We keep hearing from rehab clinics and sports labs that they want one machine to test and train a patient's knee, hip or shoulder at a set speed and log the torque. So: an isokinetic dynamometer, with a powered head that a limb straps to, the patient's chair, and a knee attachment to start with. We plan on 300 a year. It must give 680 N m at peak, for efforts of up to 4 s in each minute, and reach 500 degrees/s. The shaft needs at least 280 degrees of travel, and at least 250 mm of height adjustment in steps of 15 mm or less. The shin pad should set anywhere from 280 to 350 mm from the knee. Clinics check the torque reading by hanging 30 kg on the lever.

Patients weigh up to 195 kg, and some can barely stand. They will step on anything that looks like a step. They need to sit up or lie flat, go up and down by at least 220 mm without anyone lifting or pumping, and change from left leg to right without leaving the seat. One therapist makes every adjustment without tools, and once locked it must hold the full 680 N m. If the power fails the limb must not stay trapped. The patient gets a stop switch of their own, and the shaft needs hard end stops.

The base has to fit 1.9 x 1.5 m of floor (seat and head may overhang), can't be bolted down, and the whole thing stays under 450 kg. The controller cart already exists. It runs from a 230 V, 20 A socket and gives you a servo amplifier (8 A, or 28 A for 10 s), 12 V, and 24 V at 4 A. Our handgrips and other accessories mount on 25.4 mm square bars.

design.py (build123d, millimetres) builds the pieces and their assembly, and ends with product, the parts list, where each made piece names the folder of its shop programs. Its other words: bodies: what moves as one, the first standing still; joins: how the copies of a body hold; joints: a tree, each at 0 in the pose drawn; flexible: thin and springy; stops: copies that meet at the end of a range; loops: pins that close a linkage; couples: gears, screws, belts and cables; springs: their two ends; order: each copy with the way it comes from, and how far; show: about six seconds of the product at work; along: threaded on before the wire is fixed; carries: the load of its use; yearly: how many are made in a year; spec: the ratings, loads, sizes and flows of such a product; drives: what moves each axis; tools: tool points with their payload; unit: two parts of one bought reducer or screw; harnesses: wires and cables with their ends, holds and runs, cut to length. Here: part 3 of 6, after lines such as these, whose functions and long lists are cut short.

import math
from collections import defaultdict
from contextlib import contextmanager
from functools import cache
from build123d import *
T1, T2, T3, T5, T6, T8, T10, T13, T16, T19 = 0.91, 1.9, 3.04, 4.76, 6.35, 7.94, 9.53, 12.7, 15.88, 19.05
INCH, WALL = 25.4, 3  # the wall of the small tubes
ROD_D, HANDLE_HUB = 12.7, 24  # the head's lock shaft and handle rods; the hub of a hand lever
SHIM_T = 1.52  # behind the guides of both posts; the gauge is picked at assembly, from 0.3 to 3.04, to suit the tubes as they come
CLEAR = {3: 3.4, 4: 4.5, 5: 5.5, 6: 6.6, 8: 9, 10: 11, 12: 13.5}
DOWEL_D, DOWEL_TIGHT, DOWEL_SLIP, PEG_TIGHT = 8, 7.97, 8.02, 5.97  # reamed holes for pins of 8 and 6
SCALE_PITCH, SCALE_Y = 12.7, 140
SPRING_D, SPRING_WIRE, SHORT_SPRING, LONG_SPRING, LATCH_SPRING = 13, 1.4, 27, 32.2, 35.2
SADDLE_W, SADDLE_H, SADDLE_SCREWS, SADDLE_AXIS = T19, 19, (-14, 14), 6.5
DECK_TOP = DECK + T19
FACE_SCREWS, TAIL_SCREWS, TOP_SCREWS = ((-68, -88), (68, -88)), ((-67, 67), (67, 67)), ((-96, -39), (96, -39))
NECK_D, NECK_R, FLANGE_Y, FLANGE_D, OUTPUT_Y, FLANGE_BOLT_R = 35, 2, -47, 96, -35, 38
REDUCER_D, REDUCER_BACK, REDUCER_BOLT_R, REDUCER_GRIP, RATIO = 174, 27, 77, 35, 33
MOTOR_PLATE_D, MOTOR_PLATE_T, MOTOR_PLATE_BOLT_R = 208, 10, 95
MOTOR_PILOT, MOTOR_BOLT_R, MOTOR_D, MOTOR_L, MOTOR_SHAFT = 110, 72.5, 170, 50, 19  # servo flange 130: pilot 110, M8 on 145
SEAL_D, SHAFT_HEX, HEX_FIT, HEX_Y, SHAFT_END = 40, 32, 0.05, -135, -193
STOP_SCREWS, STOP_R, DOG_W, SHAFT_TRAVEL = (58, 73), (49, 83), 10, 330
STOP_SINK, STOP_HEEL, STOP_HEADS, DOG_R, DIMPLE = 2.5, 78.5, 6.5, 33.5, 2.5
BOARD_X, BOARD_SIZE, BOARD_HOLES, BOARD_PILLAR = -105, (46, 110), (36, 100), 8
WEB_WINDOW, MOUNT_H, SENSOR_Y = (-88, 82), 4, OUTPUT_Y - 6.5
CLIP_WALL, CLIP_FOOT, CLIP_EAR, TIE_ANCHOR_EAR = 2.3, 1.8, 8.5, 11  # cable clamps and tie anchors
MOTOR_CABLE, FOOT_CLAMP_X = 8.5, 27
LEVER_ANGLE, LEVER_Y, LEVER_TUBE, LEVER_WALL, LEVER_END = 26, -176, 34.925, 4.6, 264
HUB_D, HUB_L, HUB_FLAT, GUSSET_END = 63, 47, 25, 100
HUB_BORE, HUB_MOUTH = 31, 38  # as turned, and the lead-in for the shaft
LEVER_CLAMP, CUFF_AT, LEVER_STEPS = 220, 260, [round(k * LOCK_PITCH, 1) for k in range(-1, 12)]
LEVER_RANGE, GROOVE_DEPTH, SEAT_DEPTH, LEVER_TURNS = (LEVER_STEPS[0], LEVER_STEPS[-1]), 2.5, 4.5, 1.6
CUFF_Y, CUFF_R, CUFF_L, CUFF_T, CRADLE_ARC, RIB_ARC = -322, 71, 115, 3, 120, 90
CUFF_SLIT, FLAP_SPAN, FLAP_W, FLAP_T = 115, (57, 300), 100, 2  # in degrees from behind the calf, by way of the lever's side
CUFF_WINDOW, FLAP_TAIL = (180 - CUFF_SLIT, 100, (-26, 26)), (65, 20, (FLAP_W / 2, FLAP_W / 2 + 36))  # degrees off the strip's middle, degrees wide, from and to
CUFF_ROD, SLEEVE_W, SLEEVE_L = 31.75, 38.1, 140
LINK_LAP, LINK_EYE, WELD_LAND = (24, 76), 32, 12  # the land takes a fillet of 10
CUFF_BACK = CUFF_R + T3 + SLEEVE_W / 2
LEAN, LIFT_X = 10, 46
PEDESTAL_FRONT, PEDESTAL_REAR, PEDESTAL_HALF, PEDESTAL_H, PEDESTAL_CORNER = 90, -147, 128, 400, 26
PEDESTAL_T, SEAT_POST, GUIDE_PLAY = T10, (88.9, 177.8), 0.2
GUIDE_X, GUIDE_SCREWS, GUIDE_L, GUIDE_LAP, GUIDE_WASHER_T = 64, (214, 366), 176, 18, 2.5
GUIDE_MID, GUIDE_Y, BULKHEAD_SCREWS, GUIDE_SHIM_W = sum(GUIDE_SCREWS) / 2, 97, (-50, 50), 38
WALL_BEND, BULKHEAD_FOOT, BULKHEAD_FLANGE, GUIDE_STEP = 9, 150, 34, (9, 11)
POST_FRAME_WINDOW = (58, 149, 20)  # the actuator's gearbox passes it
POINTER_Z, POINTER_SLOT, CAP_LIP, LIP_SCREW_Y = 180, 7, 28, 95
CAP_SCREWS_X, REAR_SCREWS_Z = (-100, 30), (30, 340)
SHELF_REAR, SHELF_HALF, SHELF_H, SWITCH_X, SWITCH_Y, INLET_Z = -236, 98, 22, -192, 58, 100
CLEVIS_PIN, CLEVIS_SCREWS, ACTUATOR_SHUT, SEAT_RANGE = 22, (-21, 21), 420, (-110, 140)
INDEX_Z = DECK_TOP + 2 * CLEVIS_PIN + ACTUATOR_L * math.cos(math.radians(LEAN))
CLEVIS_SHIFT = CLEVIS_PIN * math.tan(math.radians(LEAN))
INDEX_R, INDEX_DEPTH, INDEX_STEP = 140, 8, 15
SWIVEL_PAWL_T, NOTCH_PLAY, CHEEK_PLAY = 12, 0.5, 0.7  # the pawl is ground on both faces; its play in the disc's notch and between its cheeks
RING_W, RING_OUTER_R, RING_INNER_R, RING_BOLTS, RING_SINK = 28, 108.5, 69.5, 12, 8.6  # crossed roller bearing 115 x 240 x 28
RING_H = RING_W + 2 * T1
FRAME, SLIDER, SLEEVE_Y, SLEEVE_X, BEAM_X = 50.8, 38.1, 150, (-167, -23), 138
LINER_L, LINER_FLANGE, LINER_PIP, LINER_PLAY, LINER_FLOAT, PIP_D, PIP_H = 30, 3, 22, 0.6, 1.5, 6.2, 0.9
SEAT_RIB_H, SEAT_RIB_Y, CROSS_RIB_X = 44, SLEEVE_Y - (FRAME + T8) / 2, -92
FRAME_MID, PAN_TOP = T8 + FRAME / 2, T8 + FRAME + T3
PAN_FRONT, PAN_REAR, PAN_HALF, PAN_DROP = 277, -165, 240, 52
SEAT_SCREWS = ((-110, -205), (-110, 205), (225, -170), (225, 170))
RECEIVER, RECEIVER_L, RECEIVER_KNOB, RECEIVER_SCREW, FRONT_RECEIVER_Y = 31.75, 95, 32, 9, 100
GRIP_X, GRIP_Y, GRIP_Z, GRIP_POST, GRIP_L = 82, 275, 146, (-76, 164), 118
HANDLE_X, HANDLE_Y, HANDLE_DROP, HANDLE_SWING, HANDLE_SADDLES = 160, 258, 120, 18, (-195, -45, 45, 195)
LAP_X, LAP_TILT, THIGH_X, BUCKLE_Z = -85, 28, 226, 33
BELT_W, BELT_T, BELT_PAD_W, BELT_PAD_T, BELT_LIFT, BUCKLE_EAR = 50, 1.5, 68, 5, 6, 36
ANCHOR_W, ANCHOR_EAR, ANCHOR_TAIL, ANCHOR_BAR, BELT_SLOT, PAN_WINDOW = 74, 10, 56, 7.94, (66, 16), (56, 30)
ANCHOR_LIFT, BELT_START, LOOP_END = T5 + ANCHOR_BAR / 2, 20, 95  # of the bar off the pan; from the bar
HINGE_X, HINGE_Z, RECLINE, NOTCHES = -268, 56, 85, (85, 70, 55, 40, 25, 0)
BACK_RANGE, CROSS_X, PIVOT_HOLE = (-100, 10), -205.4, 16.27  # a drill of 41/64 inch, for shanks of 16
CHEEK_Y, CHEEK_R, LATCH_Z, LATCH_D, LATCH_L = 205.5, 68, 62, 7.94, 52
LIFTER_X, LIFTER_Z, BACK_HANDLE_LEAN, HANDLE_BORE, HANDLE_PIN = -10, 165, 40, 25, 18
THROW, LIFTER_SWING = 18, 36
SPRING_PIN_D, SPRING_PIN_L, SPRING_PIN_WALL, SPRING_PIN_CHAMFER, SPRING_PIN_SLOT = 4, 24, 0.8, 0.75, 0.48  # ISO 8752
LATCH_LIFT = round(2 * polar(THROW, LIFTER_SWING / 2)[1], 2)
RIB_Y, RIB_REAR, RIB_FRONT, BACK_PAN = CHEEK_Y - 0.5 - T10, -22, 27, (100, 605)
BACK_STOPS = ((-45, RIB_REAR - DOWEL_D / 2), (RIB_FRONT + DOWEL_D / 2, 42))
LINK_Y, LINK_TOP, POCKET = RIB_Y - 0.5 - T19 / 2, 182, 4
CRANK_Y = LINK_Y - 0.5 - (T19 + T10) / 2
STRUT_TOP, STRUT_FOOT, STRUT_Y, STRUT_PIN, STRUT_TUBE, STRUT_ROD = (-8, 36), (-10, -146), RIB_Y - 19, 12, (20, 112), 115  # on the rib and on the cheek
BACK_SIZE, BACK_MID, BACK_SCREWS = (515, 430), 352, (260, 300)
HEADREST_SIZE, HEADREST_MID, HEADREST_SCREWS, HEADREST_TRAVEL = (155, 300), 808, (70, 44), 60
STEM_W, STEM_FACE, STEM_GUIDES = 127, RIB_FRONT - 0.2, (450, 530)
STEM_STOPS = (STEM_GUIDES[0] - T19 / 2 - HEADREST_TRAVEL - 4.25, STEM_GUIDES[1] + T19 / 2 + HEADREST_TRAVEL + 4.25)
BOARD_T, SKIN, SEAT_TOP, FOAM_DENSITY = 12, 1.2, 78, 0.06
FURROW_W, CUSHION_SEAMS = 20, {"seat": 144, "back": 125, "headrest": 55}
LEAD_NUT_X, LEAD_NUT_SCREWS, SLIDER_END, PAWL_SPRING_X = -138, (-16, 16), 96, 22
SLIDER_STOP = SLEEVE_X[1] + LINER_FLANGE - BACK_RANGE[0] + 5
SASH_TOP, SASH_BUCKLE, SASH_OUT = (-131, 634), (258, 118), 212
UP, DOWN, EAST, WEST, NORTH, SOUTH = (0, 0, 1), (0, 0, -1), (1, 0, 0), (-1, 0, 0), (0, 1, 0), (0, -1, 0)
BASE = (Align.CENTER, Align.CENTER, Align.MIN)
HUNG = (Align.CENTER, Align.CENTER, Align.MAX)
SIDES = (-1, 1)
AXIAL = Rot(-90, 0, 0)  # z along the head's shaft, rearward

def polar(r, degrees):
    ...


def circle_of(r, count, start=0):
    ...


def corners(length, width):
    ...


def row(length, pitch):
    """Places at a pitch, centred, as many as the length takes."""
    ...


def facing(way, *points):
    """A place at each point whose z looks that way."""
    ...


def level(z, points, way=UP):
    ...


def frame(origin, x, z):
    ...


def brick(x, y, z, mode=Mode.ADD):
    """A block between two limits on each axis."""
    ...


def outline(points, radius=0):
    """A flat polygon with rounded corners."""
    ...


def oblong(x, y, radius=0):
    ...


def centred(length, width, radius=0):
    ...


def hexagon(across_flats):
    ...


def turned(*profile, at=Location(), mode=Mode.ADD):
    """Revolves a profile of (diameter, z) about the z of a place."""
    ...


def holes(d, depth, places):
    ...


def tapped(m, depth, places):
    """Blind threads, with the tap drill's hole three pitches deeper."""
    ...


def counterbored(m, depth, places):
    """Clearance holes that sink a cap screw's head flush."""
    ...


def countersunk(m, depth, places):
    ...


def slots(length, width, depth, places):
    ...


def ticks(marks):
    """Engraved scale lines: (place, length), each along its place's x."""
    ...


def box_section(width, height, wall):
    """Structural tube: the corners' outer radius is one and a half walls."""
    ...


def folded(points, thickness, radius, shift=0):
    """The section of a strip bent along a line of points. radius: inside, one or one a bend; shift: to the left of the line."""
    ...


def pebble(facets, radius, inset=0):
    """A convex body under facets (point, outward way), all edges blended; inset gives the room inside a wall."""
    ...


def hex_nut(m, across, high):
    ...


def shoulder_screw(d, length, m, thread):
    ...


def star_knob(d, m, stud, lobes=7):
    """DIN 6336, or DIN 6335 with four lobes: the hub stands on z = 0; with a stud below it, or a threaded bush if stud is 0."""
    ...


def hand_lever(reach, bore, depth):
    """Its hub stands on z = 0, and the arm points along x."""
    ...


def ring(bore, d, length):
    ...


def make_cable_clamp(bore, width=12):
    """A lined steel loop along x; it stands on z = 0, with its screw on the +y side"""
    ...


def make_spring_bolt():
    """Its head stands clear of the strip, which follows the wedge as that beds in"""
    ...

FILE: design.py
def make_reducer_output():
    with BuildPart() as output:
        turned((0, OUTPUT_Y + 3), (40, OUTPUT_Y + 3), (40, OUTPUT_Y), (111.9, OUTPUT_Y), (111.9, -10.05), (36.1, -10.05), (36.1, -18), (0, -18))
        holes(8, 15, level(OUTPUT_Y, circle_of(FLANGE_BOLT_R, 8), DOWN))
    return output.part


def make_reducer_input():
    with BuildPart() as hub:
        turned((0, -17.95), (36, -17.95), (36, -10.1), (32, -10.1), (32, REDUCER_BACK - 4), (MOTOR_SHAFT + 0.02, REDUCER_BACK - 4), (MOTOR_SHAFT + 0.02, -6), (0, -6))
        brick((-3, 3), (0, 12.3), (-6, REDUCER_BACK), Mode.SUBTRACT)
    return hub.part


def make_motor_plate():
    with BuildPart() as plate:
        turned((MOTOR_PILOT, -2.5), (MOTOR_PILOT + 1, -3), (119, -3), (119.97, -2.5), (119.97, 0), (MOTOR_PLATE_D, 0), (MOTOR_PLATE_D, MOTOR_PLATE_T), (MOTOR_PILOT + 1, MOTOR_PLATE_T), (MOTOR_PILOT, MOTOR_PLATE_T - 0.5))
        holes(CLEAR[6], MOTOR_PLATE_T, level(MOTOR_PLATE_T, circle_of(MOTOR_PLATE_BOLT_R, 6)))
        countersunk(8, MOTOR_PLATE_T, level(0, circle_of(MOTOR_BOLT_R, 4, 45), DOWN))
        holes(5, MOTOR_PLATE_T, level(MOTOR_PLATE_T, [(x, -z) for x, z in TAIL_SCREWS]))
    return plate.part


def make_motor_stator():
    bore = MOTOR_SHAFT + 0.1
    with BuildPart() as stator:
        turned((bore, -3.5), (MOTOR_PILOT - 0.03, -3.5), (MOTOR_PILOT - 0.03, 0), (MOTOR_D, 0), (MOTOR_D, MOTOR_L - 5), (MOTOR_D - 10, MOTOR_L), (bore, MOTOR_L), (bore, 31), (152, 31), (152, 19), (bore, 19))
        brick((-12, 18), (-MOTOR_D / 2 - 18, 4 - MOTOR_D / 2), (12, 36))  # the power socket
        holes(8, 13, level(0, circle_of(MOTOR_BOLT_R, 4, 45), DOWN))
    return stator.part


def make_motor_rotor():
    with BuildPart() as rotor:
        turned((0, -40), (MOTOR_SHAFT - 2, -40), (MOTOR_SHAFT, -39), (MOTOR_SHAFT, 19.05), (30, 19.05), (30, 20), (150, 20), (150, 30), (30, 30), (30, 30.95), (MOTOR_SHAFT, 30.95), (MOTOR_SHAFT, MOTOR_L + 10), (0, MOTOR_L + 10))
        brick((-2.98, 2.98), (0, 12), (-37, -15))  # its fitted key, 6 x 6
    return rotor.part


def make_motor_encoder():
    with BuildPart() as encoder:
        turned((MOTOR_SHAFT + 0.5, 0), (56, 0), (56, 20), (52, 22), (0, 22), (0, 11), (MOTOR_SHAFT + 0.5, 11))
    return encoder.part


def make_tie_mount():
    with BuildPart() as base:
        extrude(centred(19, 19, 2), 1.2)
        Box(9, 6, MOUNT_H, align=BASE)
        brick((-2.2, 2.2), (-4, 4), (1.2, MOUNT_H - 1.2), Mode.SUBTRACT)
    return base.part


def make_tie_anchor():
    with BuildPart() as anchor:
        extrude(oblong((-TIE_ANCHOR_EAR - 5, -3), (-5, 5), 2), CLIP_FOOT)
        Box(9, 6, MOUNT_H, align=BASE)
        brick((-2.2, 2.2), (-4, 4), (1.2, MOUNT_H - 1.2), Mode.SUBTRACT)
        holes(CLEAR[4], CLIP_FOOT, level(CLIP_FOOT, [(-TIE_ANCHOR_EAR, 0)]))
    return anchor.part


def make_screen_clamp():
    """One half grips the jacket, the other the bared braid all round."""
    return make_cable_clamp(MOTOR_CABLE, 20)


def make_clamp_nut():
    """Its serrated flange holds it while the screw is drawn tight"""
    with BuildPart() as nut:
        add(hex_nut(5, 8, 5))
        turned((6, 0), (11.8, 0), (11.8, 1), (6, 2))
    return nut.part


def make_head_board():
    with BuildPart() as board:
        extrude(centred(*BOARD_SIZE), 1.6)
        holes(3.2, 1.6, level(1.6, corners(*BOARD_HOLES)))
    return board.part


# Knee attachment; z runs down the lever and x behind the calf


def make_stop_dog():
    with BuildPart() as dog:
        Cylinder(DOG_R, T13, align=BASE)
        half = [(24, 18), (DOG_W / 2, STOP_R[0] - 2), (DOG_W / 2, STOP_R[0] + 18.5)]
        extrude(outline(half + [(-x, y) for x, y in half[::-1]], 2), T13)
        extrude(hexagon(SHAFT_HEX + 0.25), T13, mode=Mode.SUBTRACT)
        holes(6, DOG_R, facing(SOUTH, (0, -DOG_R, T13 / 2)))  # its screw lies flush only in the shaft's dimple
    return dog.part


def hub_blank():
    with BuildPart() as blank:
        turned((HUB_BORE, 0), (HUB_D - 2, 0), (HUB_D, 1), (HUB_D, HUB_L - 1), (HUB_D - 2, HUB_L), (HUB_MOUTH, HUB_L), (HUB_BORE, HUB_L - (HUB_MOUTH - HUB_BORE) / 2))
    return blank.part


def make_lever_hub():
    """It is bored and broached once tube and gussets are welded on."""
    with BuildPart() as hub:
        add(hub_blank())
        extrude(hexagon(SHAFT_HEX), HUB_L, mode=Mode.SUBTRACT)
        brick((-HUB_D, HUB_D), (-HUB_D, -HUB_FLAT), (0, HUB_L), Mode.SUBTRACT)
    return hub.part


def make_shaft_knob():
    with BuildPart() as knob:
        turned((0, -25), (10, -25), (10, 0), (48, 0), (48, 6), (32, 10), (32, 24), (60, 30), (60, 46), (52, 52), (30, 52), (28, 50.5), (0, 50.5))
        holes(12, 28, level(52, circle_of(33, 10)))
    return knob.part


def make_lever_tube():
    with BuildPart() as tube:
        extrude(Pos(0, 0, HUB_FLAT) * box_section(LEVER_TUBE, LEVER_TUBE, LEVER_WALL), LEVER_END - HUB_FLAT)
        holes(CLEAR[10], LEVER_WALL, facing(WEST, (-LEVER_TUBE / 2, 0, LEVER_CLAMP)))
    return tube.part


def make_lever_gusset():
    """One on each side leads the tube's bending round the hub: 200 N m out and 120 back give a range of 44 MPa at its tip"""
    wall = LEVER_TUBE / 2
    with BuildPart() as gusset:
        extrude(Plane.XZ * outline([(wall, 12), (HUB_D / 2 + 2, 12), (wall + 3, GUSSET_END), (wall, GUSSET_END)]), T19 / 2, both=True)
        holes(HUB_D, T19, facing(NORTH, (0, T19 / 2, 0)))
    return gusset.part


def make_lever_boss():
    with BuildPart() as boss:
        Box(40, 22.225, T13, align=BASE)
        holes(10, T13, level(T13, [(0, 0)]))
    return boss.part


def make_lever_knob():
    """At full length and 680 N m the bar leans on its tip with 9 kN: 155 MPa."""
    return star_knob(40, 10, 25)


def make_clamp_knob():
    return star_knob(40, 8, 20)


def lever_groove():
    """The clamp screw runs in it and stops the bar at both ends"""
    return frame((-INCH / 2, 0, LEVER_CLAMP - sum(LEVER_RANGE) / 2), UP, WEST), LEVER_RANGE[1] - LEVER_RANGE[0] + 10.4, 10.4


def make_lever_bar():
    place, length, width = lever_groove()
    start = HUB_FLAT + 0.8 - LEVER_RANGE[0]
    with BuildPart() as bar:
        extrude(Pos(0, 0, start) * centred(INCH, INCH, 2.5), CUFF_AT + LINK_LAP[1] - start)
        slots(length, width, GROOVE_DEPTH, [place])
        holes(10.2, SEAT_DEPTH, facing(WEST, *[(-INCH / 2, 0, LEVER_CLAMP - step) for step in LEVER_STEPS]))  # the screw's tip stands in one of them
    return bar.part


def make_drop_link():
    """Laps the bar on the cuff's side, with fillets of 10 along both flanks and across its end: 38 MPa in the throat at 680 N m, a range of 18 in daily work"""
    heel, end = -INCH / 2 - WELD_LAND, LINK_LAP[1] + WELD_LAND
    shape = [(heel, LINK_LAP[0]), (26, LINK_LAP[0]), (CUFF_BACK - 18, -LINK_EYE), (CUFF_BACK + LINK_EYE, -LINK_EYE), (CUFF_BACK + LINK_EYE, 22), (30, end), (heel, end)]
    with BuildPart() as link:
        extrude(Plane.XZ * outline(shape), T19 / 2, both=True)
        fillet(link.edges().filter_by(Axis.Y).filter_by_position(Axis.X, heel - 1, CUFF_BACK), 8)
        fillet(link.edges().filter_by(Axis.Y).group_by(Axis.X)[-1], 22)
        holes(CUFF_ROD, T19, facing(NORTH, (CUFF_BACK, T19 / 2, 0)))
    return link.part


CUFF_ROD_Y = WELD_LAND - INCH / 2  # it stands out behind the link, for a fillet all round
CUFF_ROD_L = LEVER_Y + CUFF_ROD_Y - CUFF_Y + SLEEVE_L / 2


def make_cuff_rod():
    length = CUFF_ROD_L - 0.5  # it ends inside the sleeve, so that the washer clamps the cuff at the shin's angle
    with BuildPart() as rod:
        Cylinder(CUFF_ROD / 2, length, align=BASE)
        tapped(10, 24, level(length, [(0, 0)]))
    return rod.part


def make_cuff_sleeve():
    return box_tube(SLEEVE_W, CUFF_ROD_L - WELD_LAND - T19)


def make_cuff_washer():
    with BuildPart() as washer:
        extrude(centred(SLEEVE_W, SLEEVE_W, 1.5 * WALL), T3)
        holes(CLEAR[10], T3, level(T3, [(0, 0)]))
    return washer.part


def make_cradle_rib():
    """One on each side of the sleeve, coped to the cradle's back and welded all along"""
    back = CUFF_R + T3
    half = [polar(back - 5, RIB_ARC / 2), polar(back + 7, RIB_ARC / 2), (CUFF_BACK + 8, 34)]
    with BuildPart() as rib:
        extrude(outline(half + [(x, -y) for x, y in half[::-1]], 2), T6 / 2, both=True)
        Cylinder(back, T6, mode=Mode.SUBTRACT)
    return rib.part


def rolled(inside, thickness, length, arc):
    """A strip rolled about z, with its middle on +x."""
    with BuildPart() as shell:
        revolve(Rot(0, 0, -arc / 2) * (Plane.XZ * oblong((inside, inside + thickness), (-length / 2, length / 2))), Axis.Z, arc)
    return shell.part


def rolled_patch(inside, thickness, middle, arc, z):
    return Pos(0, 0, sum(z) / 2) * Rot(0, 0, middle) * rolled(inside, thickness, z[1] - z[0], arc)


def make_calf_cradle():
    return rolled(CUFF_R, T3, CUFF_L - 4, CRADLE_ARC)


def make_cuff():
    """Webbing with a loop face; it runs round the cradle's back, which takes its pull, and opens at the side."""
    with BuildPart() as cuff:
        add(rolled(CUFF_R + T3, CUFF_T, CUFF_L, 359))
        add(rolled_patch(CUFF_R, 10, *CUFF_WINDOW), mode=Mode.SUBTRACT)
    return cuff.part

def make_hook_flap():
    """Hook tape, sewn over 75 of the cuff's short end and pressed onto 250 cm2 of the long one: at 8 N a cm2 it holds 2 kN, and the shin pulls 1.3."""
    inside = CUFF_R + T3 + CUFF_T
    with BuildPart() as flap:
        add(rolled(inside, FLAP_T, FLAP_W, FLAP_SPAN[1] - FLAP_SPAN[0]))
        add(rolled_patch(inside, FLAP_T, *FLAP_TAIL))
    return flap.part


def make_shin_pad():
    return rolled(CUFF_R - 10, 10, CUFF_L + 16, 340)


# Chair pedestal, along the leaning lift axis


def on_deck(x):
    """The height at which the carriage's deck passes, in the leaning frame."""
    return x * math.tan(math.radians(LEAN))


PEDESTAL_IN, PEDESTAL_EAVE = PEDESTAL_HALF - PEDESTAL_T, PEDESTAL_H - PEDESTAL_CORNER
PEDESTAL_ROOF = [(PEDESTAL_REAR, PEDESTAL_EAVE), (PEDESTAL_REAR + PEDESTAL_CORNER, PEDESTAL_H), (PEDESTAL_FRONT - PEDESTAL_CORNER, PEDESTAL_H), (PEDESTAL_FRONT, PEDESTAL_EAVE)]


def make_pedestal_side():
    with BuildPart() as side:
        extrude(Plane.XZ * outline(PEDESTAL_ROOF + [(x, on_deck(x)) for x in (PEDESTAL_FRONT, PEDESTAL_REAR)], 1.5), PEDESTAL_T / 2, both=True)
        holes(CLEAR[10], PEDESTAL_T, facing(NORTH, *[(end * GUIDE_X, PEDESTAL_T / 2, z) for end in SIDES for z in GUIDE_SCREWS]))
        tapped(4, 11, level(PEDESTAL_H, [(x, 0) for x in CAP_SCREWS_X]))
        tapped(4, 11, facing(WEST, *[(PEDESTAL_REAR, 0, z) for z in REAR_SCREWS_Z]))
    return side.part


def seat_marks():
    """The seat's height is read at the pointer."""
    middle = POINTER_Z + sum(SEAT_RANGE) / 2
    return [(frame((POINTER_SLOT, -PEDESTAL_T / 2, middle + z), EAST, SOUTH), 8 if k % 2 else 14) for k, z in enumerate(row(SEAT_RANGE[1] - SEAT_RANGE[0], SCALE_PITCH))]


def make_scale_side():
    with BuildPart() as side:
        add(make_pedestal_side())
        slots(SEAT_RANGE[1] - SEAT_RANGE[0] + 12, POINTER_SLOT, PEDESTAL_T, [frame((0, -PEDESTAL_T / 2, POINTER_Z + sum(SEAT_RANGE) / 2), UP, SOUTH)])
        ticks(seat_marks())
    return side.part


def make_pointer():
    return make_spring_bolt()


def lip_screws(lift=0):
    return facing(EAST, *[(PEDESTAL_FRONT + lift, side * LIP_SCREW_Y, PEDESTAL_EAVE - CAP_LIP / 2) for side in SIDES])


def bulkhead_screws():
    return facing(WEST, *[(-PEDESTAL_FRONT - SHIM_T, side * GUIDE_Y, GUIDE_MID + z) for side in SIDES for z in BULKHEAD_SCREWS])


def make_pedestal_front():
    """Its top is folded in under the cap, and takes the front guides' load to the sides"""
    line = [(x, z - 1) for x, z in PEDESTAL_ROOF[2:]] + [(PEDESTAL_FRONT, on_deck(PEDESTAL_FRONT))]
    with BuildPart() as wall:
        extrude(Plane.XZ * folded(line, T5, WALL_BEND, -T5 / 2), PEDESTAL_IN, both=True)
        holes(4, T5, lip_screws())
    return wall.part


def make_bulkhead():
    """Backs the rear guides and their shims, and its flange takes their load to the sides; the actuator's lead passes under it"""
    x, top = T5 / 2 - PEDESTAL_FRONT - SHIM_T, GUIDE_MID + GUIDE_L / 2 - T5 / 2
    with BuildPart() as wall:
        extrude(Plane.XZ * folded([(x, BULKHEAD_FOOT), (x, top), (x + T5 / 2 - BULKHEAD_FLANGE, top)], T5, WALL_BEND), PEDESTAL_IN, both=True)
        holes(CLEAR[6], T5, bulkhead_screws())
    return wall.part


def pedestal_cap_screws():
    return level(PEDESTAL_H + T2, [(x, side * (PEDESTAL_IN + PEDESTAL_T / 2)) for side in SIDES for x in CAP_SCREWS_X])


def pedestal_back_screws():
    return facing(WEST, *[(PEDESTAL_REAR - T2, side * (PEDESTAL_IN + PEDESTAL_T / 2), z) for side in SIDES for z in REAR_SCREWS_Z])


def foot_switches():
    return level(DECK_TOP + SHELF_H, [(SWITCH_X, side * SWITCH_Y) for side in SIDES])


def lead_inlet():
    return facing(WEST, (PEDESTAL_REAR - T2, 0, INLET_Z))


def make_pedestal_cap():
    with BuildPart() as cap:
        extrude(Plane.XZ * folded([*PEDESTAL_ROOF, (PEDESTAL_FRONT, PEDESTAL_EAVE - CAP_LIP)], T2, T2 / 2, T2 / 2), PEDESTAL_HALF, both=True)
        extrude(Pos(0, 0, PEDESTAL_H) * centred(SEAT_POST[0] + 3, SEAT_POST[1] + 3, 8), T2, mode=Mode.SUBTRACT)
        holes(CLEAR[4], T2, pedestal_cap_screws() + lip_screws(T2))
    return cap.part


def make_pedestal_back():
    with BuildPart() as cover:
        brick((PEDESTAL_REAR - T2, PEDESTAL_REAR), (-PEDESTAL_HALF, PEDESTAL_HALF), (on_deck(PEDESTAL_REAR) + 1, PEDESTAL_EAVE - 1))
        holes(CLEAR[4], T2, pedestal_back_screws())
        holes(16.3, T2, lead_inlet())
        extrude(Plane.YZ.offset(PEDESTAL_REAR) * Pos(0, on_deck(PEDESTAL_REAR)) * centred(2 * SWITCH_Y + 30, 2 * SHELF_H - 6, 6), -T2, mode=Mode.SUBTRACT)  # for the switches' wires
    return cover.part


def make_switch_shelf():
    """It stands on the carriage's deck and is welded to the pedestal's back."""
    x, y, z = SHELF_REAR + T2 / 2, SHELF_HALF - T2 / 2, DECK_TOP + SHELF_H - T2 / 2
    lean = math.radians(LEAN)
    lip = [(LIFT_X + (PEDESTAL_REAR - 1.5 * T2) / math.cos(lean) + (up - DECK_TOP) * math.tan(lean), up) for up in (z, z + 14)]
    with BuildPart() as shelf:
        extrude(Plane.YZ.offset(x + 4) * folded([(-y, DECK_TOP), (-y, z), (y, z), (y, DECK_TOP)], T2, T2), lip[0][0] - x - 8)
        extrude(Plane.XZ * folded([(x, DECK_TOP), (x, z), *lip], T2, T2), y - 4, both=True)
        holes(16.3, T2, foot_switches())
    return shelf.part


def make_foot_switch():
    with BuildPart() as switch:
        turned((0, -18), (14, -18), (14, -12), (16, -12), (16, 0), (64, 0), (64, 8), (58, 17), (44, 23), (22, 27), (0, 28))
    return switch.part


def make_cord_grip():
    with BuildPart() as grip:
        turned((0, -9), (16, -9), (16, 0), (18, 0), (18, 16), (12, 21), (0, 21))
        extrude(hexagon(20), 5)
        holes(7.2, 30, level(21, [(0, 0)]))
    return grip.part


def make_lead_clip():
    with BuildPart() as clip:
        brick((-7, 12), (-6, 6), (0, 2))
        brick((7, 19), (-6, 6), (0, 12))
        holes(7.2, 12, facing(NORTH, (13, 6, 6)))
        holes(CLEAR[5], 2, level(2, [(0, 0)]))
    return clip.part


def make_corner_guide():
    """A step at each end clears the front's fold, either way up"""
    x, y = SEAT_POST[0] / 2 + GUIDE_PLAY, SEAT_POST[1] / 2 + GUIDE_PLAY
    back, flank = PEDESTAL_FRONT - T5, PEDESTAL_IN - SHIM_T
    with BuildPart() as guide:
        brick((x - GUIDE_LAP, back), (y - GUIDE_LAP, flank), (-GUIDE_L / 2, GUIDE_L / 2))
        brick((0, x), (0, y), (-GUIDE_L, GUIDE_L), Mode.SUBTRACT)
        for end in SIDES:
            brick((back - GUIDE_STEP[0], back), (0, flank), (end * (GUIDE_L / 2 - GUIDE_STEP[1]), end * GUIDE_L), Mode.SUBTRACT)
        tapped(10, 29, facing(NORTH, *[(GUIDE_X, flank, z - GUIDE_MID) for z in GUIDE_SCREWS]))
        tapped(6, 17, facing(EAST, *[(back, GUIDE_Y, z) for z in BULKHEAD_SCREWS]))
    return guide.part


def make_guide_washer():
    with BuildPart() as washer:
        add(ring(10.5, 30, GUIDE_WASHER_T))
        fillet(washer.edges().group_by(Axis.Z)[-1].sort_by(SortBy.LENGTH)[-1], 0.5)
    return washer.part


def make_guide_shim():
    with BuildPart() as shim:
        extrude(centred(GUIDE_L, GUIDE_SHIM_W, 12), SHIM_T)
        holes(CLEAR[10], SHIM_T, level(SHIM_T, [(z - GUIDE_MID, 0) for z in GUIDE_SCREWS]))
        holes(CLEAR[6], SHIM_T, level(SHIM_T, [(z, 0) for z in BULKHEAD_SCREWS]))
    return shim.part


SEAT_POST_FOOT, SEAT_POST_TOP = 12 - SEAT_RANGE[0], (INDEX_Z - DECK_TOP) / math.cos(math.radians(LEAN))


def make_seat_post():
    with BuildPart() as post:
        extrude(Pos(0, 0, SEAT_POST_FOOT) * box_section(*SEAT_POST, T5), SEAT_POST_TOP)
        split(bisect_by=Plane((0, 0, SEAT_POST_TOP), z_dir=(-on_deck(1), 0, 1)), keep=Keep.BOTTOM)
        holes(5, T5, facing(SOUTH, (0, -SEAT_POST[1] / 2, POINTER_Z)))
    return post.part


def make_seat_post_frame():
    """Welded into the post's foot, it keeps the tube square where the guides bear on it at the top of the lift"""
    with BuildPart() as plate:
        extrude(centred(*(size - 2 * T5 - 0.2 for size in SEAT_POST), T5 / 2), T6)
        extrude(centred(*POST_FRAME_WINDOW), T6, mode=Mode.SUBTRACT)
    return plate.part


def make_clevis():
    half = [(28, 0), (28, CLEVIS_PIN + 12), (10.3, CLEVIS_PIN + 12), (10.3, 8)]
    with BuildPart() as clevis:
        extrude(Plane.YZ * outline(half + [(-y, z) for y, z in half[::-1]], 1), T19 / 2, both=True)
        holes(10.2, 56, facing(NORTH, (0, 28, CLEVIS_PIN)))
        tapped(6, 11, level(0, [(0, y) for y in CLEVIS_SCREWS], DOWN))
    return clevis.part


def make_clevis_nut():
    with BuildPart() as nut:
        add(hex_nut(10, 16, 8.4))
        turned((10, 8.4), (15, 8.4), (12.8, 11.4), (10, 11.4))
    return nut.part


ACTUATOR = "electric linear actuator 24 V, 6000 N, 5 mm/s, stroke 250, eyes turned 90 degrees, with limit switches"


def actuator_eye():
    turned((10.2, -10), (26, -10), (26, 10), (10.2, 10), at=AXIAL)


def make_actuator_housing():
    with BuildPart() as housing:
        actuator_eye()
        brick((-10, 10), (-10, 10), (7, 22))
        extrude(Pos(0, 0, 22) * oblong((-26, 26), (-26, 72), 20), 45)
        turned((25.1, 67), (38, 67), (38, ACTUATOR_SHUT - 25), (25.1, ACTUATOR_SHUT - 25))
        turned((0, 67), (46, 67), (46, 155), (40, 159), (0, 159), at=Pos(0, 46, 0))
    return housing.part


def make_actuator_rod():
    with BuildPart() as rod:
        actuator_eye()
        turned((0, 70 - ACTUATOR_SHUT), (25, 70 - ACTUATOR_SHUT), (25, -22), (18, -18), (18, -7), (0, -7))
    return rod.part


def make_index_disc():
    with BuildPart() as disc:
        Cylinder(INDEX_R, T13, align=BASE)
        with PolarLocations(INDEX_R, 360 // INDEX_STEP):
            Box(2 * INDEX_DEPTH, SWIVEL_PAWL_T + NOTCH_PLAY, T13, align=BASE, mode=Mode.SUBTRACT)
        holes(8, T13, level(T13, circle_of(RING_OUTER_R, RING_BOLTS)))
        counterbored(6, T13, level(T13, [(-CLEVIS_SHIFT, y) for y in CLEVIS_SCREWS]))
    return disc.part


SLEWING_RING = "bolted crossed roller bearing 115 x 240 x 28, static 135 kN"


def make_slewing_ring_outer():
    with BuildPart() as outer:
        turned((178.5, 0), (240, 0), (240, RING_W), (178.5, RING_W), (178.5, 22), (194.5, 14), (178.5, 6))
        holes(CLEAR[8], RING_W, level(RING_W, circle_of(RING_OUTER_R, RING_BOLTS)))
        holes(14, RING_SINK, level(RING_W, circle_of(RING_OUTER_R, RING_BOLTS)))
    return outer.part


def make_slewing_ring_inner():
    with BuildPart() as inner:
        turned((115, 0), (178.4, 0), (178.4, 6), (194.4, 14), (178.4, 22), (178.4, RING_W), (115, RING_W))
        holes(8, RING_W, level(RING_W, circle_of(RING_INNER_R, RING_BOLTS)))
    return inner.part


def ring_shim(bolt_r):
    """Lets a plate touch its own ring only"""
    with BuildPart() as shim:
        add(ring(2 * bolt_r - 23, 2 * bolt_r + 23, T1))
        holes(CLEAR[8], T1, level(T1, circle_of(bolt_r, RING_BOLTS)))
    return shim.part


def make_outer_ring_shim():
    return ring_shim(RING_OUTER_R)


def make_inner_ring_shim():
    return ring_shim(RING_INNER_R)


# Seat


def make_seat_plate():
    half = [(SLEEVE_X[0], 182), (40, 182), (60, 232), (186, 232), (186, 122), (PAN_FRONT - 8, 122), (PAN_FRONT - 8, 78), (206, 60)]
    with BuildPart() as plate:
        extrude(outline(half + [(x, -y) for x, y in half[::-1]], 5), T8)
        holes(105, T8, level(T8, [(0, 0)]))
        holes(CLEAR[8], T8, level(T8, circle_of(RING_INNER_R, RING_BOLTS)))
        holes(6, T8, level(T8, [(HANDLE_X + x, y) for y in HANDLE_SADDLES for x in SADDLE_SCREWS]))
        holes(5, T8, level(T8, [(HANDLE_X + PAWL_SPRING_X, 0)]))
        holes(CLEAR[6], T8, level(T8, [(LEAD_NUT_X, y) for y in LEAD_NUT_SCREWS]))
    return plate.part


def box_tube(size, length, wall=WALL):
    with BuildPart() as tube:
        extrude(box_section(size, size, wall), length)
    return tube.part


def make_seat_sleeve():
    length = SLEEVE_X[1] - SLEEVE_X[0]
    with BuildPart() as sleeve:
        add(box_tube(FRAME, length))
        holes(PIP_D + 0.3, FRAME, facing(EAST, *[(FRAME / 2, 0, z) for z in (LINER_PIP, length - LINER_PIP)]))
    return sleeve.part


def slide_bush(side_play):
    """Lines one end of a sleeve, where its two pips snap in: a ramp in front, square behind"""
    size = FRAME - 2 * WALL - 0.4
    wall, nose = size / 2, -LINER_PIP - PIP_D / 2 - 0.1
    with BuildPart() as bush:
        extrude(centred(FRAME - 0.8, FRAME - 0.8, 4), LINER_FLANGE)
        extrude(centred(size, size, 4), -LINER_L)
        for side in SIDES:
            turned((0, 0), (PIP_D, 0), (PIP_D, PIP_H), (0, PIP_H), at=frame((side * wall, 0, -LINER_PIP), UP, (side, 0, 0)))
            ramp = [(wall + 0.1, nose), (wall + PIP_H + 0.1, nose), (wall + PIP_H + 0.1, -LINER_PIP)]
            extrude(Plane.XZ * outline([(side * x, z) for x, z in ramp]), PIP_D, both=True, mode=Mode.SUBTRACT)
        extrude(centred(SLIDER + LINER_PLAY, SLIDER + LINER_PLAY + 2 * side_play, 3), LINER_L, both=True, mode=Mode.SUBTRACT)
    return bush.part


def make_slide_bush():
    return slide_bush(0)


def make_floating_bush():
    """Only the right slider guides sideways, so that the two weldments' spacings needn't match."""
    return slide_bush(LINER_FLOAT)


def make_seat_beam():
    return box_tube(FRAME, 2 * PAN_HALF - 24)


def make_seat_rib():
    """Welded along a sleeve and the plate, and onto the beam: 195 kg lying on the flat back give 66 MPa in the plate and 91 at the sleeve's end"""
    rear, front = SLEEVE_X[0] + 7, BEAM_X - FRAME / 2
    with BuildPart() as rib:
        extrude(Plane.XZ * outline([(rear, 0), (front, 0), (front, SEAT_RIB_H), (CROSS_RIB_X - 14, SEAT_RIB_H), (rear, 16)]), T8 / 2, both=True)
    return rib.part


def make_cross_rib():
    """Brings the two ribs' load to the slewing ring; the lead screw passes through it"""
    with BuildPart() as rib:
        Box(T8, 2 * SEAT_RIB_Y - T8, SEAT_RIB_H, align=BASE)
        holes(20, T8, facing(EAST, (T8 / 2, 0, FRAME / 2)))
    return rib.part


def seat_buckles():
    """On the pan's sides, x along the belt: the lap belt's two, then the thigh belt's."""
    return [frame((x, side * PAN_HALF, BUCKLE_Z), (polar(1, tilt)[1], 0, polar(1, tilt)[0]), (0, side, 0)) for x, tilt in ((LAP_X, LAP_TILT), (THIGH_X, 0)) for side in SIDES]


def buckle_screws(buckles, lift=0, ear=BUCKLE_EAR):
    return [place * Pos(0, side * ear, lift) for place in buckles for side in SIDES]


def anchor_screws(anchors, lift=0):
    return buckle_screws([anchor * Pos(ANCHOR_TAIL, 0, 0) for anchor in anchors], lift, ANCHOR_EAR)


def thigh_anchor():
    """Under the pan; the belt rises straight from its bar between the thighs, clear of the pan's edge, and goes to either side"""
    return frame((THIGH_X, 0, PAN_TOP - T3), SOUTH, DOWN)


def belt_slot(z, depth, lining=0):
    slots(*(size + 2 * lining for size in BELT_SLOT), depth, level(z, [(THIGH_X, 0)]))


def make_seat_pan():
    x, y, z, hem = PAN_FRONT - T3 / 2, PAN_HALF - T3 / 2, PAN_TOP - T3 / 2, PAN_TOP - PAN_DROP
    with BuildPart() as pan:
        extrude(Plane.YZ.offset(PAN_REAR) * folded([(-y, hem), (-y, z), (y, z), (y, hem)], T3, 3.5), PAN_FRONT - PAN_REAR - 8)
        extrude(Plane.XZ * folded([(x - 30, z), (x, z), (x, hem)], T3, 3.5), PAN_HALF - 8, both=True)
        holes(175, T3, level(PAN_TOP, [(0, 0)]))  # reach to the slewing ring's screws
        holes(CLEAR[6], T3, level(PAN_TOP, SEAT_SCREWS))
        holes(CLEAR[5], T3, buckle_screws(seat_buckles()) + anchor_screws([thigh_anchor()]))
        extrude(Pos(THIGH_X, 0, PAN_TOP) * centred(*PAN_WINDOW, 4), -T3, mode=Mode.SUBTRACT)
    return pan.part


def make_receiver():
    """Takes a bar of one inch square, whose play a set screw takes up; its mouth is z = 0."""
    with BuildPart() as tube:
        extrude(box_section(RECEIVER, RECEIVER, WALL), -RECEIVER_L)
        holes(CLEAR[6], WALL, facing(EAST, *[(RECEIVER / 2, 0, -z) for z in (RECEIVER_SCREW, RECEIVER_KNOB)]))
    return tube.part


def make_receiver_knob():
    return star_knob(32, 6, 12)


def make_grip_stub():
    return box_tube(INCH, RECEIVER_L + 10)


def make_grip_post():
    return box_tube(INCH, GRIP_POST[1] - GRIP_POST[0])


def make_grip_bar():
    with BuildPart() as bar:
        Cylinder(15.875 / 2, GRIP_L, align=BASE)
    return bar.part


def rubber_grip(bore, d, length):
    """Its floor is z = 0, its mouth below."""
    with BuildPart() as grip:
        turned((0, 0), (bore, 0), (bore, -length), (d - 2, -length), (d, -length / 2), (d - 1, 0), (d - 6, 4), (0, 5))
    return grip.part


def make_hand_grip():
    return rubber_grip(15.875, 30, 110)


def make_handle_grip():
    return rubber_grip(ROD_D, 19, 55)


def make_tube_plug():
    with BuildPart() as plug:
        extrude(centred(INCH, INCH, 1.5 * WALL), 3)
        extrude(centred(INCH - 2 * WALL + 0.1, INCH - 2 * WALL + 0.1, 2), -12)
    return plug.part


def make_swivel_handle():
    with BuildPart() as handle:
        with BuildLine():
            FilletPolyline((0, -HANDLE_Y, -HANDLE_DROP), (0, -HANDLE_Y, 0), (0, HANDLE_Y, 0), (0, HANDLE_Y, -HANDLE_DROP), radius=2 * ROD_D)
        with BuildSketch(Plane((0, -HANDLE_Y, -HANDLE_DROP))):
            Circle(ROD_D / 2)
        sweep()
    return handle.part


def make_swivel_pawl(thickness=SWIVEL_PAWL_T):
    """The nose stands in the index disc, the spring on the tail; the horn ends the swing"""
    nose, disc, seat = INDEX_R - INDEX_DEPTH - HANDLE_X, SADDLE_AXIS - RING_H, SADDLE_AXIS - SHORT_SPRING
    horn = (SADDLE_AXIS - polar(42, HANDLE_SWING)[1]) / math.cos(math.radians(HANDLE_SWING))
    shape = [(-11, -1), (11, -1), (14, seat), (32, seat), (34, horn), (42, horn), (42, seat - 8), (10, disc - T13), (nose, disc - T13), (nose, disc), (-17, disc)]
    with BuildPart() as pawl:
        extrude(Plane.XZ * outline(shape), thickness / 2, both=True)
        holes(ROD_D + 0.04, thickness, facing(NORTH, (0, thickness / 2, 0)))
    return pawl.part


def make_pawl_cheek():
    """One on each side of the swivel pawl takes the seat's torque"""
    rear, front, rim, over = INDEX_R - 17, HANDLE_X - SADDLE_AXIS - 0.5, INDEX_R + 1, 1 - RING_H
    with BuildPart() as cheek:
        extrude(Plane.XZ * outline([(rear, 0), (front, 0), (front, over - 14), (rim, over - 14), (rim, over), (rear, over)]), T19 / 2, both=True)
    return cheek.part


def make_lead_nut():
    with BuildPart() as nut:
        Box(INCH, 48, 41.275, align=BASE)
        holes(16, INCH, facing(EAST, (INCH / 2, 0, FRAME / 2)))
        tapped(6, 14, level(0, [(0, y) for y in LEAD_NUT_SCREWS], DOWN))
    return nut.part


def make_lead_screw():
    with BuildPart() as rod:
        Cylinder(8, 250, align=HUNG)
    return rod.part


def make_lead_collar():
    with BuildPart() as collar:
        turned((16, 0), (33, 0), (34, 0.5), (34, 15.5), (33, 16), (16, 16))
        holes(6, 12, facing(EAST, (17, 0, 8)))
    return collar.part


def make_crank():
    with BuildPart() as crank:
        turned((0, 0), (32, 0), (32, 28), (0, 28))
        extrude(Pos(0, 0, 17) * outline([(0, -14), (74, -9), (74, 9), (0, 14)], 8), 10)
        turned((0, 27), (14, 27), (20, 65), (16, 76), (0, 78), at=Pos(64, 0, 0))
        holes(16, 24, level(0, [(0, 0)], DOWN))
        holes(6, 12, facing(WEST, (-16, 0, 10)))
    return crank.part


# Backrest


def make_back_slider():
    with BuildPart() as slider:
        extrude(Plane.YZ.offset(CROSS_X + FRAME / 2) * box_section(SLIDER, SLIDER, WALL), SLIDER_END - CROSS_X - FRAME / 2)
        holes(CLEAR[6], WALL, facing(NORTH, (SLIDER_STOP, SLIDER / 2, 0)))
    return slider.part


def make_cross_tube():
    with BuildPart() as tube:
        extrude(Plane.XZ * box_section(FRAME, FRAME, WALL), CHEEK_Y, both=True)
        holes(PIVOT_HOLE, FRAME, facing(EAST, (FRAME / 2, 0, 0)))
    return tube.part


def make_cheek():
    with BuildPart() as cheek:
        extrude(Plane.XZ * outline([(-66, 0), (-64, -70), (-22, -160), (20, -160), (92, -70), (92, 10), (36, 56)], 12), T10 / 2, both=True)
        turned((0, -T10 / 2), (2 * CHEEK_R, -T10 / 2), (2 * CHEEK_R, T10 / 2), (0, T10 / 2), at=AXIAL)
        slots(20 + LATCH_D, LATCH_D + 0.4, T10, [Rot(0, angle - 90, 0) * frame((0, T10 / 2, LATCH_Z + 10), UP, NORTH) for angle in NOTCHES])
        holes(PIVOT_HOLE, T10, facing(NORTH, (0, T10 / 2, 0)))
        holes(DOWEL_TIGHT, T10, facing(NORTH, *[(x, T10 / 2, z) for x, z in BACK_STOPS]))
    return cheek.part


def make_hinge_bolt():
    return shoulder_screw(16, 10.03, 12, 18)


def make_hinge_nut():
    return hex_nut(12, 18, 6)


STRUT = "gas spring with eyes 8/18, stroke 50, length 185, 700 N"


def strut_eye():
    turned((8.1, -5), (16, -5), (16, 5), (8.1, 5), at=AXIAL)


def make_strut_tube():
    """The two carry the backrest: 47 N m of its 54 at 40 degrees, and 66 of its 75 when it lies flat"""
    start, end = STRUT_TUBE
    with BuildPart() as tube:
        strut_eye()
        turned((0, 6), (8, 6), (8, start), (18, start), (18, end), (8.1, end), (8.1, start + 2), (0, start + 2))
    return tube.part


def make_strut_rod():
    with BuildPart() as rod:
        strut_eye()
        turned((0, 6), (8, 6), (8, STRUT_ROD), (0, STRUT_ROD))
    return rod.part


def make_strut_pin():
    return shoulder_screw(8, STRUT_PIN, 6, 11)


def strut_post(wall):
    """From a strut's pin to the wall that it is welded to"""
    length = wall - STRUT_Y - STRUT_PIN / 2
    with BuildPart() as post:
        Cylinder(T19 / 2, length, align=HUNG)
        tapped(6, 13, [Location()])
    return post.part


def make_rib_post():
    return strut_post(RIB_Y)


def make_cheek_post():
    return strut_post(CHEEK_Y)


def latch_slot():
    slots(LATCH_LIFT + LATCH_D + 1, LATCH_D + 0.4, T10, [frame((0, T10 / 2, LATCH_Z + LATCH_LIFT / 2), UP, NORTH)])


def make_back_rib():
    shape = [(RIB_FRONT, RIB_REAR), (RIB_FRONT, BACK_PAN[1] - 5), (9, BACK_PAN[1] - 5), (2, 330), (RIB_REAR, 235), (RIB_REAR, RIB_REAR)]
    with BuildPart() as rib:
        extrude(Plane.XZ * outline(shape, 8), T10 / 2, both=True)
        holes(12, T10, facing(NORTH, (0, T10 / 2, 0)))
        holes(ROD_D + 0.3, T10, facing(NORTH, (LIFTER_X, T10 / 2, LIFTER_Z)))
        latch_slot()
    return rib.part


def sash_plane(side):
    """A shoulder belt's plane: x out of the backrest, y down across the chest to the buckle on that side."""
    top, buckle = (Vector(0, side * y, z) for y, z in (SASH_TOP, SASH_BUCKLE))
    return frame(top, EAST, Vector(EAST).cross(buckle - top))


SASH_L = math.dist(SASH_TOP, SASH_BUCKLE)


def sash_anchors():
    return [sash_plane(side) * frame((RIB_FRONT, 0, 0), NORTH, WEST) for side in SIDES]


def sash_buckles():
    return [sash_plane(side) * frame((0, SASH_L - BELT_LIFT, 0), (-side, 0, 0), NORTH) for side in SIDES]


def make_back_pan():
    with BuildPart() as pan:
        extrude(Plane.YZ.offset(RIB_FRONT) * oblong((-RIB_Y - T10, RIB_Y + T10), BACK_PAN, 6), T3)
        extrude(Plane.YZ.offset(RIB_FRONT) * oblong((-115, 115), (150, 370), 30), T3, mode=Mode.SUBTRACT)
        holes(CLEAR[6], T3, facing(WEST, *[(RIB_FRONT, y, BACK_MID + z) for z, y in corners(*BACK_SCREWS)]))
        holes(CLEAR[5], T3, anchor_screws(sash_anchors()))
    return pan.part


def make_latch_rod():
    """One on each side, so that the crank between them turns freely."""
    with BuildPart() as rod:
        Cylinder(LATCH_D / 2, LATCH_L, align=HUNG)
    return rod.part


def make_latch_guide():
    """Bears the latch rod's inner end"""
    low, top = LATCH_Z - 12, BACK_PAN[0] + 40
    with BuildPart() as guide:
        extrude(Plane.XZ * outline([(-13, low), (13, low), (RIB_FRONT, BACK_PAN[0]), (RIB_FRONT, top), (12, top), (-13, 88)], 3), T10 / 2, both=True)
        latch_slot()
    return guide.part


def make_lifter_rod():
    """It turns in both ribs, so that either handle lifts both latches."""
    with BuildPart() as rod:
        Cylinder(ROD_D / 2, 2 * (CHEEK_Y + HANDLE_BORE) - 1)
        holes(SPRING_PIN_D, ROD_D, facing(EAST, *[(ROD_D / 2, 0, side * z) for side in SIDES for z in (CRANK_Y, CHEEK_Y + HANDLE_PIN)]))
    return rod.part


def crank_pin(y):
    x, z = polar(THROW, -LIFTER_SWING / 2 - BACK_HANDLE_LEAN)
    return x, y, z


def make_lifter_crank():
    """x along its cross pin"""
    hub, nose = HANDLE_HUB / 2, 9
    flank = math.degrees(math.acos((hub - nose) / THROW))
    with BuildPart() as crank:
        with BuildSketch(Plane.XZ.location * Rot(0, 0, -LIFTER_SWING / 2 - BACK_HANDLE_LEAN)):
            with BuildLine():
                heel, toe = CenterArc((0, 0), hub, flank, 360 - 2 * flank), CenterArc((THROW, 0), nose, -flank, 2 * flank)
                Line(heel @ 1, toe @ 0)
                Line(toe @ 1, heel @ 0)
            make_face()
        extrude(amount=T10 / 2, both=True)
        holes(ROD_D + 0.1, T10, facing(NORTH, (0, T10 / 2, 0)))
        holes(DOWEL_TIGHT, T10, facing(NORTH, crank_pin(T10 / 2)))
        holes(SPRING_PIN_D, 2 * HANDLE_HUB, facing(EAST, (HANDLE_HUB, 0, 0)))
    return crank.part


def make_spring_pin():
    with BuildPart() as pin:
        with Locations((0, 0, -SPRING_PIN_L / 2)):
            Cylinder(SPRING_PIN_D / 2, SPRING_PIN_L)
            chamfer(pin.edges().filter_by(GeomType.CIRCLE), SPRING_PIN_CHAMFER, 0.5 * SPRING_PIN_WALL)
            Cylinder(SPRING_PIN_D / 2 - SPRING_PIN_WALL, SPRING_PIN_L, mode=Mode.SUBTRACT)
        with Locations((0, -SPRING_PIN_D / 2, -SPRING_PIN_L / 2)):
            Box(SPRING_PIN_SLOT, SPRING_PIN_D, SPRING_PIN_L, mode=Mode.SUBTRACT)
    return pin.part


def link_slots():
    """For the lifter rod and for the crank's pin: middle, way, length and width."""
    pin_x = LIFTER_X + (THROW + polar(THROW, LIFTER_SWING / 2)[0]) / 2
    return [((x, T19 / 2, LIFTER_Z - LATCH_LIFT / 2), *rest) for x, *rest in ((LIFTER_X, UP, LATCH_LIFT + ROD_D + 0.1, ROD_D + 0.3), (round(pin_x, 2), EAST, DOWEL_D + 1.6, DOWEL_D + 0.2))]


def link_blank():
    half, low, waist = INCH / 2, LATCH_Z - 10, LIFTER_Z - 24
    with BuildPart() as blank:
        extrude(Plane.XZ * outline([(-half, low), (half, low), (half, waist - 12), (18, waist), (18, LINK_TOP), (-21.5, LINK_TOP), (-21.5, waist), (-half, waist - 12)], 3), T19 / 2, both=True)
    return blank.part


def make_latch_link():
    with BuildPart() as link:
        add(link_blank())
        for middle, way, length, width in link_slots():
            slots(length, width, T19, [frame(middle, way, NORTH)])
        holes(8, T19, facing(NORTH, (0, T19 / 2, LATCH_Z)))
        holes(5, INCH / 2, facing(WEST, (-INCH / 2, 0, LATCH_Z)))
        holes(SPRING_D + 1, POCKET, level(LINK_TOP, [(0, 0)]))
    return link.part


def make_spring_seat():
    with BuildPart() as seat:
        Box(INCH, T19 + 1, T13, align=BASE)
        holes(SPRING_D + 1, POCKET, level(0, [(0, 0)], DOWN))
    return seat.part


def make_latch_spring():
    return ring(SPRING_D - 2.2, SPRING_D, LATCH_SPRING)


def make_back_handle():
    with BuildPart() as handle:
        add(hand_lever(100, ROD_D, HANDLE_BORE))
        holes(SPRING_PIN_D, HANDLE_HUB, facing(NORTH, (0, HANDLE_HUB / 2, HANDLE_PIN)))
    return handle.part


def make_stem_guide():
    """Spans from rib to rib"""
    half = [(-T6 - 0.4, STEM_W / 2 + 0.25), (0, STEM_W / 2 + 0.25), (0, RIB_Y), (-18, RIB_Y)]
    with BuildPart() as guide:
        extrude(outline(half + [(x, -y) for x, y in half[::-1]]), T19 / 2, both=True)
        holes(8, 14, facing(WEST, (-18, 0, 0)))
    return guide.part


def make_headrest_stem():
    with BuildPart() as stem:
        extrude(Plane.YZ.offset(STEM_FACE) * oblong((-STEM_W / 2, STEM_W / 2), (STEM_STOPS[0] - 12, HEADREST_MID + 50), 6), -T6)
        holes(5, T6, facing(EAST, *[(STEM_FACE, 0, z) for z in STEM_STOPS]))
        holes(CLEAR[6], T6, facing(EAST, *[(STEM_FACE, y, HEADREST_MID + z) for z, y in corners(*HEADREST_SCREWS)]))
    return stem.part


# Cushions: a board, moulded foam and a stretched vinyl skin; x forward or up, z out of the board


def padding(x, y, top, radius, inset, more=(), floor=-60):
    box = [((x[0], 0, 0), WEST), ((x[1], 0, 0), EAST), ((0, y[0], 0), SOUTH), ((0, y[1], 0), NORTH), ((0, 0, top), UP), ((0, 0, floor), DOWN)]
    return pebble(box + list(more), radius, inset)


CUSHIONS = {  # the panel's length, half width, height and edge radius; a bolster's length, inner edge, height and further facets
    "seat": (((PAN_REAR, PAN_FRONT + 16), PAN_HALF, SEAT_TOP, 28), ((-110, PAN_FRONT + 11), 120, 108, [((0, 150, SEAT_TOP), (0, -0.6, 0.8)), ((-110, 0, SEAT_TOP), (-0.3, 0, 1))])),
    "back": (((-BACK_SIZE[0] / 2, BACK_SIZE[0] / 2), BACK_SIZE[1] / 2, 66, 26), ((-252, 250), 105, 100, [((0, 135, 66), (0, -0.6, 0.8)), ((250, 0, 74), (0.1, 0, 1))])),
    "headrest": (((-HEADREST_SIZE[0] / 2, HEADREST_SIZE[0] / 2), HEADREST_SIZE[1] / 2, 68, 30), ((-74, 74), 30, 88, [((0, 62, 68), (0, -0.42, 0.9))])),
}


def cushion_panels(kind):
    _, half, _, radius = CUSHIONS[kind][0]
    seam, lap = CUSHION_SEAMS[kind], radius - FURROW_W / 2
    return [(-half, lap - seam), (-seam - lap, seam + lap), (seam - lap, half)]


@cache
def cushion(kind, inset):
    """Three panels, whose two seams draw the cloth into furrows."""
    (length, half, top, radius), (run, inner, crest, facets) = CUSHIONS[kind]
    bolster = padding(run, (inner, half - 3), crest, radius - 1, inset, facets, BOARD_T + 2)
    with BuildPart() as body:
        for width in cushion_panels(kind):
            add(padding(length, width, top, radius, inset))
        add(bolster)
        add(bolster.mirror(Plane.XZ))
        if kind == "seat":  # the skin lines the thigh belt's slot
            belt_slot(top, 2 * top, inset)
            fillet([edge for edge in body.edges() if (edge.center() - Vector(THIGH_X, 0, top)).length < BELT_SLOT[0] / 2 + 5], 4 - inset)
    return body.part


def cushion_skin(kind):
    """Vinyl-coated stretch cloth; its stapled hem is left off"""
    with BuildPart() as skin:
        add(cushion(kind, 0))
        add(cushion(kind, SKIN), mode=Mode.SUBTRACT)
        split(bisect_by=Plane.XY)
    return skin.part


def cushion_foam(kind):
    with BuildPart() as foam:
        add(cushion(kind, SKIN))
        split(bisect_by=Plane.XY.offset(BOARD_T))
    return foam.part


def cushion_board(kind, screws, reliefs=()):
    (x0, x1), half, _, radius = CUSHIONS[kind][0]
    with BuildPart() as board:
        extrude(oblong((x0 + SKIN, x1 - SKIN), (SKIN - half, half - SKIN), radius - SKIN), BOARD_T)
        holes(2 * radius, BOARD_T, level(BOARD_T, [(x, side * CUSHION_SEAMS[kind]) for x in (x0 + 3.5 - radius, x1 - 3.5 + radius) for side in SIDES]))  # scallops for the seams
        holes(7.5, BOARD_T, level(BOARD_T, screws))
        for relief in reliefs:  # over the pan's weld nuts
            holes(14, BOARD_T, level(BOARD_T, [relief]))
    return board.part


def make_seat_board():
    with BuildPart() as board:
        add(cushion_board("seat", SEAT_SCREWS, [(THIGH_X + side * ANCHOR_EAR, -ANCHOR_TAIL) for side in SIDES]))
        belt_slot(BOARD_T, BOARD_T, SKIN)
    return board.part


def make_seat_foam():
    return cushion_foam("seat")


def make_seat_skin():
    return cushion_skin("seat")

def make_back_board():
    tips = [(screw.position.Z - BACK_MID, screw.position.Y) for screw in anchor_screws(sash_anchors())]
    return cushion_board("back", corners(*BACK_SCREWS), tips)


def make_back_foam():
    return cushion_foam("back")


def make_back_skin():
    return cushion_skin("back")


def make_headrest_board():
    return cushion_board("headrest", corners(*HEADREST_SCREWS))


def make_headrest_foam():
    return cushion_foam("headrest")


def make_headrest_skin():
    return cushion_skin("headrest")


def make_tee_nut():
    with BuildPart() as nut:
        turned((6, -9), (7.5, -9), (7.5, 0), (19, 0), (19, 1.3), (6, 1.3))
    return nut.part


# Belts, as they lie round the patient


def make_buckle():
    with BuildPart() as buckle:
        extrude(centred(20, 2 * BUCKLE_EAR + 14, 6), 3)
        extrude(Plane.XZ * outline([(-22, 0), (22, 0), (22, 17), (8, 17), (-22, 11)], 2), BELT_W / 2 + 4, both=True)
        holes(CLEAR[5], 3, buckle_screws([Location()], 3))
        brick((-23, 23), (-BELT_W / 2 - 1, BELT_W / 2 + 1), (BELT_LIFT - BELT_T / 2, BELT_LIFT + BELT_T / 2), Mode.SUBTRACT)
    return buckle.part


def make_buckle_tab():
    place = Plane(sash_buckles()[1] * Pos(0, 0, -T6))
    root = (place.origin.Y - RIB_Y - T10) / place.y_dir.Y
    with BuildPart() as tab:
        extrude(oblong((-20, 20), (-root, BUCKLE_EAR + 10), 3), -T6)
        holes(5, T6, buckle_screws([Location()]))
    return tab.part


def make_belt_anchor():
    """A fork; the belt's pull presses the bar onto its prongs"""
    half = [(12, BELT_W / 2 + 2), (-8, BELT_W / 2 + 2), (-8, ANCHOR_W / 2), (22, ANCHOR_W / 2), (ANCHOR_TAIL + 12, ANCHOR_EAR + 12)]
    with BuildPart() as anchor:
        extrude(outline(half + [(x, -y) for x, y in half[::-1]], 3), T5)
        holes(CLEAR[5], T5, anchor_screws([Location()], T5))
    return anchor.part


def make_anchor_bar():
    with BuildPart() as bar:
        Cylinder(ANCHOR_BAR / 2, ANCHOR_W)
    return bar.part


def strap(points, radii, width=BELT_W, thickness=BELT_T, shift=0):
    with BuildPart() as band:
        extrude(folded(points, thickness, radii, shift), width / 2, both=True)
    return band.part


def make_belt_loop():
    """Runs round the anchor's bar, and is box-stitched over 75 to both faces of the belt's end"""
    round_bar = (ANCHOR_BAR + BELT_T) / 2
    half = [(LOOP_END, BELT_T), (BELT_START - 2, BELT_T), (4, round_bar), (-round_bar, round_bar)]
    return strap(half + [(x, -y) for x, y in half[::-1]], [8, 8, 3, 3, 8, 8])


def strap_pad(points, radii, first, last, side, start=0.5):
    """Vinyl-faced foam on a belt's outside, from a share of one straight to the middle of another."""
    def along(k, share):
        return tuple(a + (b - a) * share for a, b in zip(points[k], points[k + 1]))
    bends = [r + (BELT_T - BELT_PAD_T) / 2 for r in radii[first:last]]
    return strap([along(first, start), *points[first + 1:last + 1], along(last, 0.5)], bends, BELT_PAD_W, BELT_PAD_T, side * (BELT_T + BELT_PAD_T) / 2)


BELT_Y = PAN_HALF + BELT_LIFT
LAP_LINE = [(-BELT_Y, -420), (-BELT_Y, 175), (-130, 300), (130, 300), (BELT_Y, 175), (BELT_Y, -150)], [80, 150, 150, 80]
THIGH_LINE = [(0, PAN_TOP - T3 - ANCHOR_LIFT + BELT_START - BUCKLE_Z), (0, 125), (45, 245), (215, 245), (BELT_Y, 130), (BELT_Y, -340)], [40, 70, 70, 60]


def sash_line(out):
    return [(RIB_FRONT - ANCHOR_LIFT + BELT_START, 0), (154, 0), (out, 130), (out + 10, 330), (140, SASH_L), (-40, SASH_L), (-58, SASH_L + 20)], [50, 200, 300, 40, 15]


def make_lap_belt():
    return strap(*LAP_LINE)


def make_lap_pad():
    return strap_pad(*LAP_LINE, 1, 3, 1)


def make_thigh_belt():
    return strap(*THIGH_LINE)


def make_thigh_pad():
    return strap_pad(*THIGH_LINE, 2, 4, 1)


def make_inner_sash():
    return strap(*sash_line(SASH_OUT))
